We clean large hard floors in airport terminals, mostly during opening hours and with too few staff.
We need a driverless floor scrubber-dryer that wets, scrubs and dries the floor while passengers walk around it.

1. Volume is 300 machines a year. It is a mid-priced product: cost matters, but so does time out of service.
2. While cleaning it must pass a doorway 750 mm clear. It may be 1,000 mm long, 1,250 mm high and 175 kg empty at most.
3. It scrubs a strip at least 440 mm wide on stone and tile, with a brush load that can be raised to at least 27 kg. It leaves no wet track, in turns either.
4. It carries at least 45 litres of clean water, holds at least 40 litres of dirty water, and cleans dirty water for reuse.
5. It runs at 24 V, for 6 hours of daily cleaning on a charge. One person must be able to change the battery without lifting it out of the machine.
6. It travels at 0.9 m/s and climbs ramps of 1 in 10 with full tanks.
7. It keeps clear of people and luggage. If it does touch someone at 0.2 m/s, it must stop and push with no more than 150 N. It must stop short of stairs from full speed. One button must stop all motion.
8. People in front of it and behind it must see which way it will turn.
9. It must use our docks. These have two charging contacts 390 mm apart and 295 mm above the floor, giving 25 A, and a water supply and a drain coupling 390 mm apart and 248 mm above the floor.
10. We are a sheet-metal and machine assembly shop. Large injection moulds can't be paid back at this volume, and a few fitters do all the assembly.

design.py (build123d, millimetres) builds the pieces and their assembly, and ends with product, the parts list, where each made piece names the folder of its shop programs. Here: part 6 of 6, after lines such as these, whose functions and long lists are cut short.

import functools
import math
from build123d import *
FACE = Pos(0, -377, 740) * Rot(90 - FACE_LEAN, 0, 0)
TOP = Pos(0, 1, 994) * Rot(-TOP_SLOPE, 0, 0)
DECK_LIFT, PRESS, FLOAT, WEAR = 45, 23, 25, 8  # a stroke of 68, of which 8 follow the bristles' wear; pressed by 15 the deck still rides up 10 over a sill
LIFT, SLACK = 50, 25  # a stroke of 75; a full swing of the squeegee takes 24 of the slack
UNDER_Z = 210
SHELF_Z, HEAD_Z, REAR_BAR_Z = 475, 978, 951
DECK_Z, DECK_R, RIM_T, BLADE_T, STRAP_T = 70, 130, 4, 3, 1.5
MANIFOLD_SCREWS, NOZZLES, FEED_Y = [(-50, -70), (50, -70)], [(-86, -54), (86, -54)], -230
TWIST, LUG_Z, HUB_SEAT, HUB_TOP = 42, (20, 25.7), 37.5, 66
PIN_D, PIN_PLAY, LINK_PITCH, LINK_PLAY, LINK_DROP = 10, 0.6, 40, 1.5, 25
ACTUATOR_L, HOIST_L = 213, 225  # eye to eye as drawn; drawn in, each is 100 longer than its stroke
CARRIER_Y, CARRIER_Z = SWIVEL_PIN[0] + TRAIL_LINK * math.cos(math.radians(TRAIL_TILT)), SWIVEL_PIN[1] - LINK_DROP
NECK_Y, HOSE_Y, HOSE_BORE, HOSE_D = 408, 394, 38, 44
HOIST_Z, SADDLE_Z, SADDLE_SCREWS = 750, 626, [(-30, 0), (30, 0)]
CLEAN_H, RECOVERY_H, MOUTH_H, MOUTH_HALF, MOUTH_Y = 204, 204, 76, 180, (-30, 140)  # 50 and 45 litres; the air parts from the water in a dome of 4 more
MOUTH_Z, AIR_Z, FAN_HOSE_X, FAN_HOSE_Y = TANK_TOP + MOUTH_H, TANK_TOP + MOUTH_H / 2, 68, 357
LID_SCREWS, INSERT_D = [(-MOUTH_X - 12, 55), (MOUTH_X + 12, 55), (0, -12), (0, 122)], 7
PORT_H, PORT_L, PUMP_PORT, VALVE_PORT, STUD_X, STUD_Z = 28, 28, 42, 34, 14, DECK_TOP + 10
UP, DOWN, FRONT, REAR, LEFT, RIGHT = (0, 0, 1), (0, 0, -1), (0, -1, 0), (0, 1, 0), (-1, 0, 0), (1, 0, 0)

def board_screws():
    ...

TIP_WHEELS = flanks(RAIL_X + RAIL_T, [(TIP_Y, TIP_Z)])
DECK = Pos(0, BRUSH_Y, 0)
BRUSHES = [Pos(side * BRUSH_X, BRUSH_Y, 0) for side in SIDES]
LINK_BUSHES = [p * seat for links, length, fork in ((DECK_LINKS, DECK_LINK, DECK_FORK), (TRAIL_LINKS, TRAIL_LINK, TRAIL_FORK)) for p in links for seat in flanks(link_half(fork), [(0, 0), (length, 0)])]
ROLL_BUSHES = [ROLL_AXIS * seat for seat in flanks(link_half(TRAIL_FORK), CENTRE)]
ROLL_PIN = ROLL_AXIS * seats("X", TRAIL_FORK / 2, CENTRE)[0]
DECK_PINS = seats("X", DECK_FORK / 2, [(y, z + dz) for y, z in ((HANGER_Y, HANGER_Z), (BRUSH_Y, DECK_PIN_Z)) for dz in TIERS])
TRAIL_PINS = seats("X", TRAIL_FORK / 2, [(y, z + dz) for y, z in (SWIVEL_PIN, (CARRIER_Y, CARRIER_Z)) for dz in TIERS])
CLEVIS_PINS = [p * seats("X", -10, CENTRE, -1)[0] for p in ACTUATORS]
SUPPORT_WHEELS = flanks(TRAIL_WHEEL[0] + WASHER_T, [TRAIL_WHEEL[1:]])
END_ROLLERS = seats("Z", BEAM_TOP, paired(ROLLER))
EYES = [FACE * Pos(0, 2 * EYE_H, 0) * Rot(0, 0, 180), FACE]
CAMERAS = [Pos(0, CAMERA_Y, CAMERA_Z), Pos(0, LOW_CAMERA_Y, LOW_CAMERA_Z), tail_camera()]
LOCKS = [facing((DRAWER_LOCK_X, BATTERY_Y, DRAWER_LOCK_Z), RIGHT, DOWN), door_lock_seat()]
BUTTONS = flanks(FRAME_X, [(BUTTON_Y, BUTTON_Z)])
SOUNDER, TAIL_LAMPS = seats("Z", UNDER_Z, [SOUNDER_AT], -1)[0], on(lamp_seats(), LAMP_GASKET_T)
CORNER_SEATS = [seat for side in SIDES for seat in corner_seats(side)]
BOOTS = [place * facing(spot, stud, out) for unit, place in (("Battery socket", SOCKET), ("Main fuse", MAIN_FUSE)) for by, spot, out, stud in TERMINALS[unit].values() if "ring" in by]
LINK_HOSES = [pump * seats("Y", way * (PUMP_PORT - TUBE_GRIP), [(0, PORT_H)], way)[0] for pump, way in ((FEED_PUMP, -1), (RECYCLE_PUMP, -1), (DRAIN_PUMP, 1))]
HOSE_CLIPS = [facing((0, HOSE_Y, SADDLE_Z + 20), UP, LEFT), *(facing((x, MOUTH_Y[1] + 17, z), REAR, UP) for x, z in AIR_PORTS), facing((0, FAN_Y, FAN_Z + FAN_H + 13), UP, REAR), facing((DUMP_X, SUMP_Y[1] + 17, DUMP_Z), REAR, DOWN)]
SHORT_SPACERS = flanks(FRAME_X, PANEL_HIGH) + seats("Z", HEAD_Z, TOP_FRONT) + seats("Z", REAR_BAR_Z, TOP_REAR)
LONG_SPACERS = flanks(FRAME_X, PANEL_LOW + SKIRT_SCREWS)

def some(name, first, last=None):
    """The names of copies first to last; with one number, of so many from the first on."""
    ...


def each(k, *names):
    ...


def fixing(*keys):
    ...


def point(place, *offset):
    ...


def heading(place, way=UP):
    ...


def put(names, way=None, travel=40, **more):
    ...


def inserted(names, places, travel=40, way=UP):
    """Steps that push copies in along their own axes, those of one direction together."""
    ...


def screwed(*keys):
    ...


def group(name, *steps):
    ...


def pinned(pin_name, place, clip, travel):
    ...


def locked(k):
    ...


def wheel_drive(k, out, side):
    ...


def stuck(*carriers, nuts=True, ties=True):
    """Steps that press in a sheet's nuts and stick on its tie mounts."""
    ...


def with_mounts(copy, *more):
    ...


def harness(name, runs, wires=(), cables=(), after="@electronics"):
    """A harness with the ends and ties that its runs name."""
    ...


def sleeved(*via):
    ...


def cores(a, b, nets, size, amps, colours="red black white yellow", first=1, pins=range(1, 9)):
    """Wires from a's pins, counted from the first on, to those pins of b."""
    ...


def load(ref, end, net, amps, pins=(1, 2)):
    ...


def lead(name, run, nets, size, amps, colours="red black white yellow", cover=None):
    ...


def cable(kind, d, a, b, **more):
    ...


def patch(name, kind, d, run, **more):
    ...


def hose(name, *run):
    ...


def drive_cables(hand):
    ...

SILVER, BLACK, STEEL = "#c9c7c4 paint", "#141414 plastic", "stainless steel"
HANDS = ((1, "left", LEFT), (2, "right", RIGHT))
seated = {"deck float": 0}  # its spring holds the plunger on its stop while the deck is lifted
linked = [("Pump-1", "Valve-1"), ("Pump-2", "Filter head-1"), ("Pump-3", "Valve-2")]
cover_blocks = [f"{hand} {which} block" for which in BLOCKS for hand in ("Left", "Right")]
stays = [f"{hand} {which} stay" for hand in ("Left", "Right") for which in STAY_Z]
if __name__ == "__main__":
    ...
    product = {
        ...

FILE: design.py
        # Rails
        #   B+     25.6 V, 60 A fuse, 16 mm2: battery > socket > main fuse > isolator > contactor; the dock's contacts charge through the BMS, 25 A
        #   VM     25.6 V behind the contactor, precharged from VB through a 22 ohm PTC, for 0.5 s at most: 25 A fuse, AWG10 > wheel driver; 35 A fuse, AWG8 > power board J1
        #          on the power board: brushes 10 A, AWG16; fan 15 A, AWG14; each pump, valve and lift 3 A, AWG22. Shunts switch a jammed brush off before its fuse blows
        #   VB     25.6 V before the contactor: 5 A fuse > computer; 5 A fuse > power board J2
        #   +12V   2 A, power board > main board, sensors, eyes, tail lamps, sounder, gate drivers and the contactor's coil; each board makes its own 3.3 V
        # Loads and inputs
        #   wheel motors, their brakes and encoders: wheel driver (Left drive, Right drive); CAN runs computer > main board > power board > wheel driver
        #   brushes J5 J6, the right one with its leads crossed, feed pump J7, feed valve J8, deck lift J9 and its potentiometer J16: power board (Deck)
        #   fan J10 and its speed J17, recycle pump J11, drain pump J12, drain valve J13, squeegee lift J14, clean tank's level J15: power board (Rear)
        #   bumper J3 J10, drop sensors J4 J9, sonars J5 J8, tail sonars J16 J17, BMS J6, contactor J7, sounder and tail lamps J18: main board (Base sensors)
        #   stop button J11, eyes J12 J13, reset J14, recovery tank's level J15: main board (Head)
        #   lidars by PoE, cameras and touchscreen by USB: computer
        # Stops that need no program
        #   each contact of the stop button drops a relay, which only the reset button pulls in again: one opens the contactor, the other takes ENABLE from wheel driver and gate drivers
        #   the bumper or a drop sensor opens AHEAD: the wheel driver brakes, and will only reverse
        # Water: filler, or dock > float valve; clean tank > cock > feed pump > valve > manifold > discs > squeegee > basket > recovery tank
        #   from there strainer > pickup hose > cock > pump > three-stage filter > cock > clean tank, or strainer > dip hose > cock > pump > valve > dock; by hand, the dump hose and the drain cock
        #   what is spilt at the filler: well > spill hose > floor
        # Air: blades' notches > hose > basket > demister > float cage > fan > silencer > under the chassis
        "cables": [
            # The rope has swaged loops in the rod's eye and round the spool, and the concertina hose push-on cuffs; neither is drawn
            {"d": 2.5, "finish": STEEL, "through": [["squeegee rod", [0, CARRIER_Y, HOIST_Z - HOIST_L - 10], DOWN], ["carrier", [0, CARRIER_Y, CARRIER_Z + LINK_PITCH + 8], DOWN]]},
            {"d": HOSE_D, "finish": BLACK, "through": [["chassis", [0, HOSE_Y, SADDLE_Z - 30], DOWN], ["squeegee", [0, HOSE_Y, 105], DOWN]]},
        ],
        "harnesses": [
            lead("Battery plus", ["socket plus", 165, [-238, 100, 258], "fuse in"], "B+", "16 mm2 silicone", 48),
            lead("Isolator feed", ["fuse out", 110, "plus 1", 117, "plus 2", 110, [-262, -108, 490], "isolator in"], "B+", "16 mm2 silicone", 48),
            lead("Contactor feed", ["isolator out", 66, "feed 1", 150, [-245, -138, 385], "feed 2", 125, [-195, -245, 318], "switched", 28, "contactor in"], "B+", "16 mm2 silicone", 48, cover="braid"),
            lead("Battery minus", ["socket minus", 135, "minus 1", 107, "minus 2", 170, [-192, -272, 280], "minus 3", 115, [-214, -274, 420], "minus 4", 63, "block minus"], "GND", "16 mm2 silicone", 48, "black"),
            lead("Motor bank", ["contactor out", 44, "block motor"], "VM", "16 mm2 silicone", 45, "orange"),
            lead("Logic bank", ["contactor tap", 46, "block logic"], "B+", "16 mm2 silicone", 3),
            harness(
                "Charge",
                [["right contact", 185, [150, 335, 265], [110, 311, 230], "charge 1", 126, "charge 2", 165, "charge 3"], ["left contact", 185, [-150, 340, 270], "charge 3"], sleeved("charge 3", 145, "charge 4", 62, "socket charge")],
                [["CHARGE", "right contact.1", "socket charge.2", "6 mm2 flex red", 25], ["GND", "left contact.1", "socket charge.1", "6 mm2 flex black", 25]],
            ),
            harness(
                "Supply",
                [["block wheels", 57, "supply 1", 140, "supply 2", 110, "supply 3", 115, [160, -285, 676], "driver supply"], ["block ways", 80, "supply 1"], ["supply 1", 135, [-50, -305, 640], "power J2"], ["supply 2", 125, "computer supply"]],
                cores("block wheels", "driver supply", "GND VM", "AWG10 silicone", 20, "black red")
                + [
                    [net, f"block ways.{way}", to, f"AWG18 silicone {'black' if net == 'GND' else 'red'}", amps]
                    for way, (net, to, amps) in enumerate([("VB", "computer supply.1", 2), ("GND", "computer supply.2", 2), ("VB", "power J2.1", 1), ("GND", "power J2.2", 1)], 1)
                ],
            ),
            lead("Tool supply", ["block tools", 77, [-104, -290, 564], "power J1"], "GND VM", "AWG8 silicone", 29, "black red"),
            lead("Board link", ["power J3", 170, [-15, -318, 675], "main J1"], "+12V>12V_IN GND CANH CANL ENABLE AHEAD", "AWG22", 0.9, "red black white yellow orange blue", "twisted"),
            lead("Computer bus", ["main J2", 165, [-10, -312, 735], [25, -290, 700], "computer can"], "CANH CANL GND", "AWG24", 0.1, "white yellow black", "twisted"),
            lead("Driver bus", ["power J4", 97, [125, -305, 640], "driver can"], "CANH CANL GND ENABLE AHEAD", "AWG24", 0.1, "white yellow black orange blue", "twisted"),
            harness(
                "Left drive",
                [["driver left motor", 260, [152, -255, 412], "left drive 1", 101, "left drive 2", 101, "left drive 3", 135, "left drive 4", 142, "left drive 5", 200, "left motor"], ["driver left encoder", 250, [168, -255, 412], "left drive 1"], ["left drive 5", 185, "left encoder"]],
                cables=drive_cables("left"),
            ),
            harness(
                "Right drive",
                [["driver right motor", 260, [184, -255, 412], "right drive 1", 101, "right drive 2", 101, "right drive 3", 205, "right motor"], ["driver right encoder", 250, [195, -255, 412], "right drive 1"], ["right drive 3", 200, "right encoder"]],
                cables=drive_cables("right"),
            ),
            harness(
                "Deck",
                [
                    ["power J5", 80, "deck 1"],
                    ["power J6", 70, "deck 1"],
                    ["power J7", 60, "deck 1"],
                    ["power J8", 70, "deck 1"],
                    ["power J9", 80, "deck 1"],
                    ["power J16", 135, [-70, -310, 495], "deck 1"],
                    sleeved("deck 1", 110, "deck 2"),
                    sleeved("deck 2", 185, [-60, -210, 305], "left brush", 205, [-104, -130, 385], "left brush motor"),
                    sleeved("deck 2", 240, [30, -225, 305], [84, -175, 300], "right brush", 205, [104, -130, 385], "right brush motor"),
                    ["deck 2", 130, "feed pump"],
                    ["deck 2", 110, "feed valve"],
                    ["deck 2", 125, "deck lift"],
                    ["deck 2", 145, [-25, -255, 295], "deck feedback"],
                ],
                load("J5", "left brush motor", "BRUSH_L", 6) + load("J6", "right brush motor", "BRUSH_R", 6, pins=(2, 1)) + load("J7", "feed pump", "FEED", 1.2) + load("J8", "feed valve", "TAP", 0.2) + load("J9", "deck lift", "DECK", 1.6)
                + cores("power J16", "deck feedback", "+3V3 GND DECK_AT", "AWG26 silicone", 0.01),
            ),
            harness(
                "Rear",
                [
                    ["power J10", 95, "rear 1"],
                    ["power J11", 65, "rear 1"],
                    ["power J12", 60, "rear 1"],
                    ["power J13", 65, "rear 1"],
                    ["power J14", 75, "rear 1"],
                    ["power J15", 135, [105, -312, 500], "rear 1"],
                    ["power J17", 150, [110, -318, 505], "rear 1"],
                    sleeved("rear 1", 145, [100, -250, 416], "rear 2", 150, "rear 3", 185, "rear 4"),
                    ["rear 2", 95, [108, -172, 428], "empty"],
                    sleeved("rear 4", 240, [25, 145, 380], [5, 148, 300], "fan"),
                    sleeved("rear 4", 205, [10, 175, 444], "rear 5", 130, [-33, 326, 441], "hoist 1", 185, [-45, 338, 615], "hoist 2"),
                    ["hoist 2", 50, "squeegee lift"],
                    ["hoist 2", 100, [-100, 385, 685], "recycle pump"],
                    sleeved("rear 4", 205, [75, 170, 440], "rear 6", 130, [125, 326, 441], "drain"),
                    ["drain", 90, [130, 385, 530], "drain valve"],
                    ["drain", 140, [108, 392, 580], "drain pump"],
                ],
                load("J10", "fan", "FAN", 10) + load("J11", "recycle pump", "RECYCLE", 1.2) + load("J12", "drain pump", "DRAIN", 1.2) + load("J13", "drain valve", "DUMP", 0.2) + load("J14", "squeegee lift", "HOIST", 1.6)
                + cores("power J15", "empty", "+12V GND EMPTY", "AWG24", 0.01)
                + [["+12V", "power J17.1", "fan.3", "AWG24 white", 0.01], ["FAN_SPEED", "power J17.2", "fan.4", "AWG24 blue", 0.01]],
            ),
            harness(
                "Base sensors",
                [
                    *([f"main {ref}", length, "signal 1"] for ref, length in (("J3", 110), ("J4", 95), ("J5", 80), ("J16", 70), ("J6", 60), ("J7", 50), ("J17", 60), ("J8", 70), ("J9", 80), ("J10", 95))),
                    ["main J18", 150, [-70, -318, 730], "signal 1"],
                    sleeved("signal 1", 115, [-104, -288, 640], "signal 2", 122, "signal 3", 100, "signal 4"),
                    ["signal 3", 60, [-118, -276, 428], "contactor coil"],
                    {"via": ["signal 4", 275, [-150, -235, 290], [-225, -170, 300], "battery bus", 120, "socket bus"], "cover": "twisted"},
                    ["signal 4", 150, [-75, -310, 295], "left drop"],
                    ["signal 4", 235, [-40, -285, 300], [35, -305, 285], "right drop"],
                    sleeved("signal 4", 160, [-134, -298, 275], "left nose"),
                    ["left nose", 175, [-212, -268, 212], "left bumper"],
                    ["left nose", 160, [-190, -320, 255], "left sonar"],
                    sleeved("signal 4", 310, [-40, -305, 285], "right nose"),
                    ["right nose", 190, [212, -268, 212], "right bumper"],
                    ["right nose", 110, [140, -330, 260], "sounder"],
                    ["right nose", 165, [180, -320, 255], "right sonar"],
                    sleeved("battery bus", 270, "tail 1"),
                    sleeved("tail 1", 225, [-205, 250, 275], "left tail", 130, [-165, 368, 245], "left tail sonar"),
                    sleeved("tail 1", 280, [-195, 235, 280], [-135, 274, 228], "tail 2", 135, "tail 3", 200, [128, 235, 222], [176, 270, 222], "right tail", 130, [165, 368, 245], "right tail sonar"),
                    *([f"{side} tail", 140, [out[0] * 200, 352, 226], [out[0] * 232, 368, 245], f"{side} lamp"] for _, side, out in HANDS),
                ],
                [
                    # M8 sockets, IEC 61076-2-104: 1 plus, 3 ground, 4 output
                    *cores("main J3", "left bumper", "+12V GND BUMP_L", "AWG26", 0.03, "brown blue black", pins=(1, 3, 4)),
                    *cores("main J10", "right bumper", "+12V GND BUMP_R", "AWG26", 0.03, "brown blue black", pins=(1, 3, 4)),
                    *cores("main J4", "left drop", "+12V GND DROP_L", "AWG26", 0.03),
                    *cores("main J9", "right drop", "+12V GND DROP_R", "AWG26", 0.03),
                    *cores("main J18", "sounder", "+12V HORN", "AWG26", 0.04),
                    *cores("main J18", "left lamp", "+12V EYE_L", "AWG26", 0.04, first=3),
                    *cores("main J18", "right lamp", "+12V EYE_R", "AWG26", 0.04, first=5),
                    *cores("main J5", "left sonar", "+12V GND PING_L ECHO_L", "AWG26", 0.02),
                    *cores("main J8", "right sonar", "+12V GND PING_R ECHO_R", "AWG26", 0.02),
                    *cores("main J16", "left tail sonar", "+12V GND PING_L TAIL_L", "AWG26", 0.02),
                    *cores("main J17", "right tail sonar", "+12V GND PING_R TAIL_R", "AWG26", 0.02),
                    *cores("main J6", "socket bus", "RS485_A RS485_B GND", "AWG26", 0.02, "white yellow black"),
                    *cores("main J7", "contactor coil", "COIL_P COIL", "AWG24", 0.35),
                ],
            ),
            harness(
                "Head",
                [
                    ["main J11", 100, "head 1"],
                    ["main J12", 70, "head 1"],
                    ["main J13", 60, "head 1"],
                    ["main J14", 85, "head 1"],
                    ["main J15", 70, "head 1"],
                    sleeved("head 1", 220, [-150, -215, 915], "stop"),
                    sleeved("head 1", 185, [-140, -280, 900], "left eye"),
                    sleeved("head 1", 335, [0, -255, 900], "right eye"),
                    sleeved("head 1", 275, [-165, -215, 935], [-195, -165, 950], "full"),
                    sleeved("head 1", 255, "head 2", 205, [170, -195, 925], "reset"),
                ],
                [
                    *cores("main J11", "stop", "+12V STOP_A STOP_B GND", "AWG22", 0.4, "red yellow blue black"),
                    *cores("main J12", "left eye", "+12V EYE_L>EYE", "AWG24", 0.12),
                    *cores("main J13", "right eye", "+12V EYE_R>EYE", "AWG24", 0.12),
                    *cores("main J14", "reset", "STOP_A RUN_A RUN_B STOP_B", "AWG22", 0.06, "yellow white grey blue"),
                    *cores("main J15", "full", "+12V GND FULL", "AWG24", 0.01),
                ],
            ),
            harness(
                "Low data",
                [["computer low lidar", 125, "data 1", 107, "data 2", 107, "data 3", 335, [100, -320, 310], "low lidar"], ["computer low camera", 140, "data 1"], ["data 3", 285, [160, -320, 320], "low camera"]],
                cables=[cable("Cat6", 5.5, "computer low lidar", "low lidar", amps=0.1), cable("USB cable", 4, "computer low camera", "low camera", amps=0.4)],
            ),
            patch("Lidar cable", "Cat6", 5.5, ["computer lidar", 170, "lidar"], amps=0.2),
            patch("Camera cable", "USB cable", 4, ["computer camera", 195, [122, -318, 682], [105, -355, 715], "camera"], amps=0.4),
            patch("Screen cable", "USB cable", 4, ["computer screen", 138, [190, -255, 912], "screen 1", 395, "screen 2", 192, [165, 238, 898], "screen"], amps=1.2),
            patch("Tail camera cable", "USB cable", 4, ["computer tail camera", 138, [168, -255, 912], "tail data 1", 420, [194, -20, 888], [195, 135, 888], "tail data 2", 280, "tail data 3", 250, [-178, 250, 900], [-182, 350, 930], "tail camera"], amps=0.4),
            hose("Feed hose", "feed port", 265, [-185, -200, 320], "feed pump in"),
            hose("Deck hose", "feed valve out", 290, [115, FEED_Y, 165], "manifold"),
            hose("Recycle hose", "recycle port", 350, [-128, 290, 915], [-140, 340, 850], [-185, 358, 805], "recycle pump in"),
            hose("Return hose", "filter out", 235, [-199, 352, 462], "return port"),
            hose("Sump hose", "drain port", 350, [186, 350, 900], [186, 361, 780], "drain pump in"),
            hose("Drain hose", "drain valve out", 243, "drain coupling"),
            hose("Fill hose", "fill coupling", 225, "fill port"),
        ],
        "order": [
            put("Chassis plate-1"),
            *stuck("Chassis plate-1", ties=False),
            put(each(1, "Front wall", "Link hanger"), DOWN),
            put(some("Chassis rail", 2) + some("Chassis rib", 2) + some("Swing stop", 2), DOWN, 120),
            put("Bulkhead-1", DOWN, 170),
            with_mounts("Caster bracket-1"),
            put("@Caster bracket-1", FRONT),
            put("Actuator tower-1", UP),
            *stuck("Chassis plate-1", "Actuator tower-1", nuts=False),
            put(some("Swing buffer", 2), DOWN),
            put(some("Dowel", 2), UP),
            put(each(1, "Swing post", "Spring anchor", "Sounder"), DOWN),
            put("Button nut-3", UP),
            *screwed("swing post", "anchor"),
            *inserted(some("Tip wheel", 2), TIP_WHEELS, 20),
            *screwed("tip wheels"),
            *inserted(some("Jam nut M10", 2), TIP_WHEELS, 20, DOWN),
            *wheel_drive(1, LEFT, "left"),
            *wheel_drive(2, RIGHT, "right"),
            *screwed("housings"),
            *(step for k, side, out in HANDS for step in (put(each(k, "Wheel", "Tyre"), out, 60), put(f"End washer-{k}", out), put(f"End washer-{k + 3}", [-v for v in out]), *screwed(f"{side} wheel"))),
            put(each(1, "Caster plate", "Caster fork", "Caster wheels"), DOWN),
            put("Low lidar-1", FRONT, 100),
            put(some("Drop sensor", 2), UP),
            put(some("Bumper switch", 2), FRONT),
            put(some("Bumper guide", 2), REAR),
            *screwed("caster", "low lidar", "drop sensors", "bumper switches", "bumper guides"),
            group("bumper", put("Bumper plate-1"), put(some("Bumper lug", 2), DOWN), put("Bumper band-1", DOWN, 50), put("Bumper rubber-1", FRONT, 160)),
            put(some("Bumper spring", 2), FRONT),
            put("@bumper", FRONT, 150),
            *screwed("bumper"),

            put("Plunger bush-1", DOWN),
            put("Deck spring-1", DOWN),
            put("Spring seat-1", DOWN),
            put("Clevis-1", DOWN),
            put("Plunger washer-1", UP),
            *screwed("plunger"),
            *(group(name, put(name), *inserted(some("Link bush", 4 * i + 1, 4 * i + 4), LINK_BUSHES[4 * i :], 10)) for i, name in enumerate(some("Deck link", 2) + some("Squeegee link", 2))),
            group("manifold", put("Manifold-1"), put("Push-in stud-1", RIGHT, 10)),
            group(
                "deck",
                put("Deck plate-1"),
                put("Deck fork-1", UP),
                *(put(f"Deck rim-{k}", DOWN) for k in (1, 2)),
                *(put(f"{name}-{k}", out, 270) for name in ("Splash skirt", "Skirt strap") for k, _, out in HANDS),
                put("@manifold", UP),
                *screwed("splash skirts", "manifold"),
                put("@Deck link-1", REAR, 60),
                put("@Deck link-2", UP, 60),
                put(some("Deck spacer", 2), UP),
                put(each(1, "Actuator", "Actuator rod"), UP),
                *(step for k in (3, 4) for step in pinned(f"Deck pin-{k}", DECK_PINS[k - 1], k, 110)),
                *(put(each(k, "Brush gearmotor", "Brush shaft"), UP) for k in (1, 2)),
                put(some("Key", 5, 6), RIGHT, 10),
                *screwed("brush motors"),
                put(some("Brush hub", 2), DOWN, 70),
                put(some("End washer", 6, 7), DOWN),
                *screwed("left brush", "right brush"),
            ),
            put("@deck", DOWN, 300),
            *(step for k in (1, 2) for step in pinned(f"Deck pin-{k}", DECK_PINS[k - 1], k, 110)),
            *pinned("Clevis pin-1", CLEVIS_PINS[0], 9, 30),

            group("cradle", put("Carrier plate-1"), put("Roll cradle-1", DOWN), put(some("Jam nut M5", 3, 6), UP), *screwed("jacks")),
            group("carrier", put("Carrier fork-1"), put("Roll block-1", DOWN), *inserted(some("Link bush", 17, 18), ROLL_BUSHES, 10), put("@cradle", DOWN), *pinned("Squeegee pin-5", ROLL_PIN, 11, 80)),
            group(
                "squeegee arm",
                put("Swivel fork-1"),
                put("Swivel boss-1", UP),
                put("Spring fork-1", REAR),
                put("Swivel bush-1", DOWN),
                put("Swivel bush-2", UP),
                put("Centring spring-1", UP),
                *(put(f"@Squeegee link-{k}", REAR) for k in (1, 2)),
                put("Rope spool-1", REAR),
                put("@carrier", REAR),
                *(step for k in range(1, 5) for step in pinned(f"Squeegee pin-{k}", TRAIL_PINS[k - 1], k + 4, 80)),
            ),
            put("@squeegee arm", DOWN, 160),
            put("End washer-3", DOWN),
            *screwed("swivel"),

            # Each pump and the unit in line with it are pushed on to their link hose before they are screwed down
            *(group(pump, put(pump), put(f"Link hose-{k + 1}", heading(LINK_HOSES[k]), 20), put(unit, heading(LINK_HOSES[k]), 20)) for k, (pump, unit) in enumerate(linked)),
            put("@Pump-1", UP),
            put(each(1, "Battery socket", "Main fuse") + some("Battery runner", 2) + some("Fan mount", 3), UP),
            group("fan", put("Suction fan-1"), put("Silencer-1", RIGHT)),
            put("@fan", UP),
            *screwed("feed", "socket", "main fuse", "runners", "fan"),
            put(some("Dock block", 2), UP),
            *screwed("dock"),
            put(some("Charge contact", 2), REAR, 60),
            put(some("Contact washer", 2), FRONT),
            *screwed("contacts"),
            put(some("Dock coupling", 2), FRONT, 48),
            *map(with_mounts, each(1, "Shelf", "Head plate") + some("Tank bar", 2)),
            with_mounts("Rear bar-1", put(each(1, "Camera holder", "Hose holder"), DOWN), put("Depth camera-3", heading(CAMERAS[2], REAR), 24), *screwed("holders", "tail camera")),
            *(with_mounts(f"{side.title()} frame-1", put(f"Jam nut M6-{k + 4}", REAR), put(fixing("struts")[k - 1], REAR)) for k, side, _ in HANDS),
            group("frame", put("@Shelf-1"), *(put(f"@{side.title()} frame-1", out, 60) for _, side, out in HANDS), *screwed("shelf"), put("Edge strip-1", in_place="threaded")),
            put("@frame", UP, 300),
            put(fixing("feet"), UP, SHELF_Z - UNDER_Z + 10),
            group("clean tank", put("Clean tank-1"), put(each(1, "Sensor boss", "Valve boss", "Stop cock", "Drain cock", "Tank elbow"), DOWN), put(each(1, "Level gauge", "Float valve"), DOWN, 220)),
            put("@clean tank", UP, 580),
            put("Drain tube-1", DOWN, 240),
            group("float cage", put("Float cup-1"), put("Float ball-1", UP, 110), put("Float cage-1", UP), put("Cage cover-1", UP), put("Demister-1", DOWN, 110)),
            group(
                "recovery tank",
                put("Recovery tank-1"),
                put(["Stop cock-2", "Vacuum relief-1", *some("Air spigot", 3)], REAR, 50),
                put(["Sensor boss-2", "Tank elbow-2", *some("Insert", len(LID_SCREWS))], UP),
                put("Level switch-1", UP),
                put(each(1, "Dip hose", "Pickup hose"), in_place="threaded"),
                put("Strainer-1", path=[[0, -12, 0], [15, 0, 30], [0, 20, 0], [0, 0, 240]]),
                put("Strainer-2", path=[[0, -55, 0], [-120, 0, 0], [0, 0, 290]]),
                put("Tank gasket-1", UP),
                *(put(name, UP, 140) for name in ("@float cage", "Debris basket-1")),
                put("Tank lid-1", UP),
                *screwed("tank lid"),
            ),
            put("@recovery tank", UP, 320),
            put("Filler cap-1", UP),
            put("@Tank bar-2", path=[[0, 0, 8], [0, 14, 0], [0, 0, 140]]),
            *(put(bar, UP, 140) for bar in each(1, "@Tank bar", "@Head plate", "@Rear bar")),
            *screwed("tank bars", "head plate", "rear bar"),
            put("Turret mount-1", UP),
            put("Lidar-1", UP),
            *screwed("lidar"),
            put(each(1, "Isolator", "Stop button"), LEFT),
            put("Reset button-1", RIGHT),
            *inserted(some("Button nut", 2), BUTTONS, 26, DOWN),
            *screwed("isolator"),
            group("hoist", put("Clevis-2"), put(each(1, "Hoist", "Hoist rod"), DOWN), *pinned("Clevis pin-2", CLEVIS_PINS[1], 10, 30)),
            group(
                "pump plate",
                put("Pump plate-1"),
                *stuck("Pump plate-1"),
                *(put(pump, REAR) for pump in some("@Pump", 2, 3)),
                put("Filter bowl-1", DOWN),
                put("@hoist", REAR),
                put("Hose saddle-1", REAR),
                *screwed("pumps", "hoist", "saddle"),
            ),
            put("@pump plate", REAR, 60),
            put(some("Door bracket", 2), REAR),
            *screwed("pump plate", "door brackets"),
            put(each(1, "Suction hose", "Fan hose", "Dump hose"), in_place="threaded"),
            put(some("Hose clip", len(HOSE_CLIPS)), in_place="opened"),
            put("Dump plug-1", UP),
            group(
                "electronics",
                put("Electronics tray-1"),
                *stuck("Electronics tray-1"),
                put(some("Standoff", len(board_screws())), REAR),
                put(each(1, "Power board", "Main board", "Computer", "Wheel driver", "Contactor", "Fuse block"), FRONT),
                *screwed("boards", "units"),
            ),
            put("@electronics", FRONT, 100),
            *screwed("tray"),
            put(some("Terminal boot", len(BOOTS)), UP, 20),

            group("base cover", put("Base cover-1"), put(each(1, "Camera hood", "Left sonar sleeve", "Right sonar sleeve"), REAR), put(["Depth camera-2", *some("Sonar", 2)], REAR), *screwed("low camera"), put(each(1, *cover_blocks[4:6]), REAR)),
            put("@base cover", FRONT, 200),
            group("face", put("Face panel-1"), *inserted(some("Eye diffuser", 2), EYES, way=DOWN), *inserted(some("Eye board", 2), EYES, way=DOWN), *screwed("eyes")),
            group("front shell", put("Front shell-1"), put("@face", heading(FACE)), put(each(1, "Camera bezel", *cover_blocks[:4]), REAR), put("Depth camera-1", REAR), *screwed("camera")),
            put("@front shell", FRONT, 200),
            group("rear skirt", put("Rear skirt-1"), put(each(1, "Left tail sleeve", "Right tail sleeve", *cover_blocks[6:]), FRONT), put(some("Sonar", 3, 4), FRONT), *inserted(some("Lamp gasket", 2), TAIL_LAMPS), *inserted(some("Tail lamp", 2), TAIL_LAMPS), *inserted(some("Button nut", 4, 5), TAIL_LAMPS, way=DOWN)),
            put("@rear skirt", REAR, 140),
            *screwed("blocks"),
            group("door", put("Rear door-1"), put(each(1, "Lower knuckle", "Upper knuckle"), FRONT), *locked(2), put("Lock cam-2", heading(LOCKS[1], DOWN)), *screwed("door lock")),
            put("@door", REAR),
            *screwed("door"),
            put(some("Jam nut M5", 2), DOWN),
            group("apron", put("Battery apron-1"), *locked(1)),
            group(
                "drawer",
                put("Battery tray-1"),
                *stuck("Battery tray-1"),
                put("@apron", RIGHT),
                put("Lock nut-3", LEFT),
                put("Lock cam-1", path=[[-5, 0, 0], [0, 0, 60]]),
                *screwed("drawer lock"),
                put("Battery hatch-1", RIGHT),
                put("Battery-1", UP),
                *screwed("battery", "hatch"),
            ),
            put("@drawer", RIGHT, 520),
            put("Out stop-1", DOWN, 15),
            *inserted(some("Short spacer", 8) + some("Long spacer", len(LONG_SPACERS)), SHORT_SPACERS + LONG_SPACERS),
            *(group(name, put(name), put(f"Stay insert-{k + 1}", heading(CORNER_SEATS[k]), 12)) for k, name in enumerate(each(1, *stays, "Door keeper"))),
            *(put(f"@{name}-1", REAR) for name in stays),
            put("@Door keeper-1", RIGHT, 80),
            *screwed("stays", "keeper"),
            group("spill well", put("Spill well-1"), put("Filler seal-1", heading(TOP), 70), put("Spill elbow-1", heading(TOP, DOWN))),
            group("top", put("Top cover-1"), put(each(1, "Top lid", "Touchscreen") + some("Grip", 2), heading(TOP)), *(put(each(k, "Hinge base", "Hinge leaf"), heading(TOP)) for k in (1, 2)), put("Turret seal-1", heading(TOP, DOWN)), *screwed("hinges", "top lid"), put("@spill well", heading(TOP, DOWN))),
            put("@top", UP, 180),
            put("Turret cap-1", UP),
            put("Spill hose-1", in_place="threaded"),
            *(put(each(1, f"{side.title()} panel", f"{side.title()} skirt"), out, 120) for _, side, out in HANDS),
            *screwed("top", "cap", "panels", "corners", "skirts"),

            *(put(each(k, "Brush disc", "Bristles"), DOWN, 50, turn={"at": point(BRUSHES[k - 1]), "axis": UP, "angle": -out[0] * TWIST}) for k, _, out in HANDS),
            group(
                "squeegee",
                put("Squeegee beam-1"),
                *(put(name, DOWN) for name in ("Front rib-1", "Rear rib-1", some("Wheel lug", 2) + some("Weld nut", 2))),
                put(each(1, "Front blade", "Rear blade"), DOWN, 50),
                put(each(1, "Front strap", "Rear strap"), DOWN, 50),
                put("Hose neck-1", UP),
                *screwed("blades", "neck"),
                *inserted(some("Wheel washer", 2), SUPPORT_WHEELS, 20),
                *inserted(some("Support wheel", 2) + some("End roller", 2), SUPPORT_WHEELS + END_ROLLERS, 20),
                *screwed("support wheels", "rollers"),
                *inserted(some("Jam nut M6", 4), SUPPORT_WHEELS + END_ROLLERS, 20, DOWN),
            ),
            put("@squeegee", REAR, 150),
            put(some("Star knob", 2), UP, 20),
        ],
        "show": [
            {"light": True, "seconds": 0.3},
            {"move": {"roll": 500, "left brush": 1440, "right brush": -1440, "squeegee swing": 20}, "seconds": 1.5, "steady": True},
            {"move": {"roll": 1000, "left brush": 2880, "right brush": -2880, "squeegee swing": -20}, "seconds": 1.5, "steady": True},
            {"move": {**seated, "deck lift": DECK_LIFT, "squeegee lift": LIFT, "squeegee swing": 0, "top lid": 70}, "seconds": 2},
            {"move": {**seated, "deck lift": 0, "squeegee lift": 0, "top lid": 0}, "seconds": 1.5},
        ],
        "carries": [{"on": ["Shelf-1"], "newtons": 930}],  # both tanks full
        "spec": {
            "size": [650, 860, 1100],  # over the squeegee; the body is 600 wide
            "grams": 150000,
            "volts": 24,
            "watts": 420,  # the mean at 20 kg on the brushes and the fan at 80% speed: brushes 150, fan 130, wheels 65, water 15, electronics 60
            "run_hours": 6,  # 3.6 at 30 kg and full suction
            "flows": [
                {"of": "water", "bar": 1, "in": [VALVE_PORT - 3, FEED_Y, STUD_Z], "out": point(DECK, *NOZZLES[0], DECK_Z - 7), "bore": 4},
                {"of": "air", "bar": 0.12, "in": [0, HOSE_Y, SADDLE_Z - 25], "out": [0, MOUTH_Y[1] - 18, AIR_Z], "bore": 30},
            ],
        },
    }
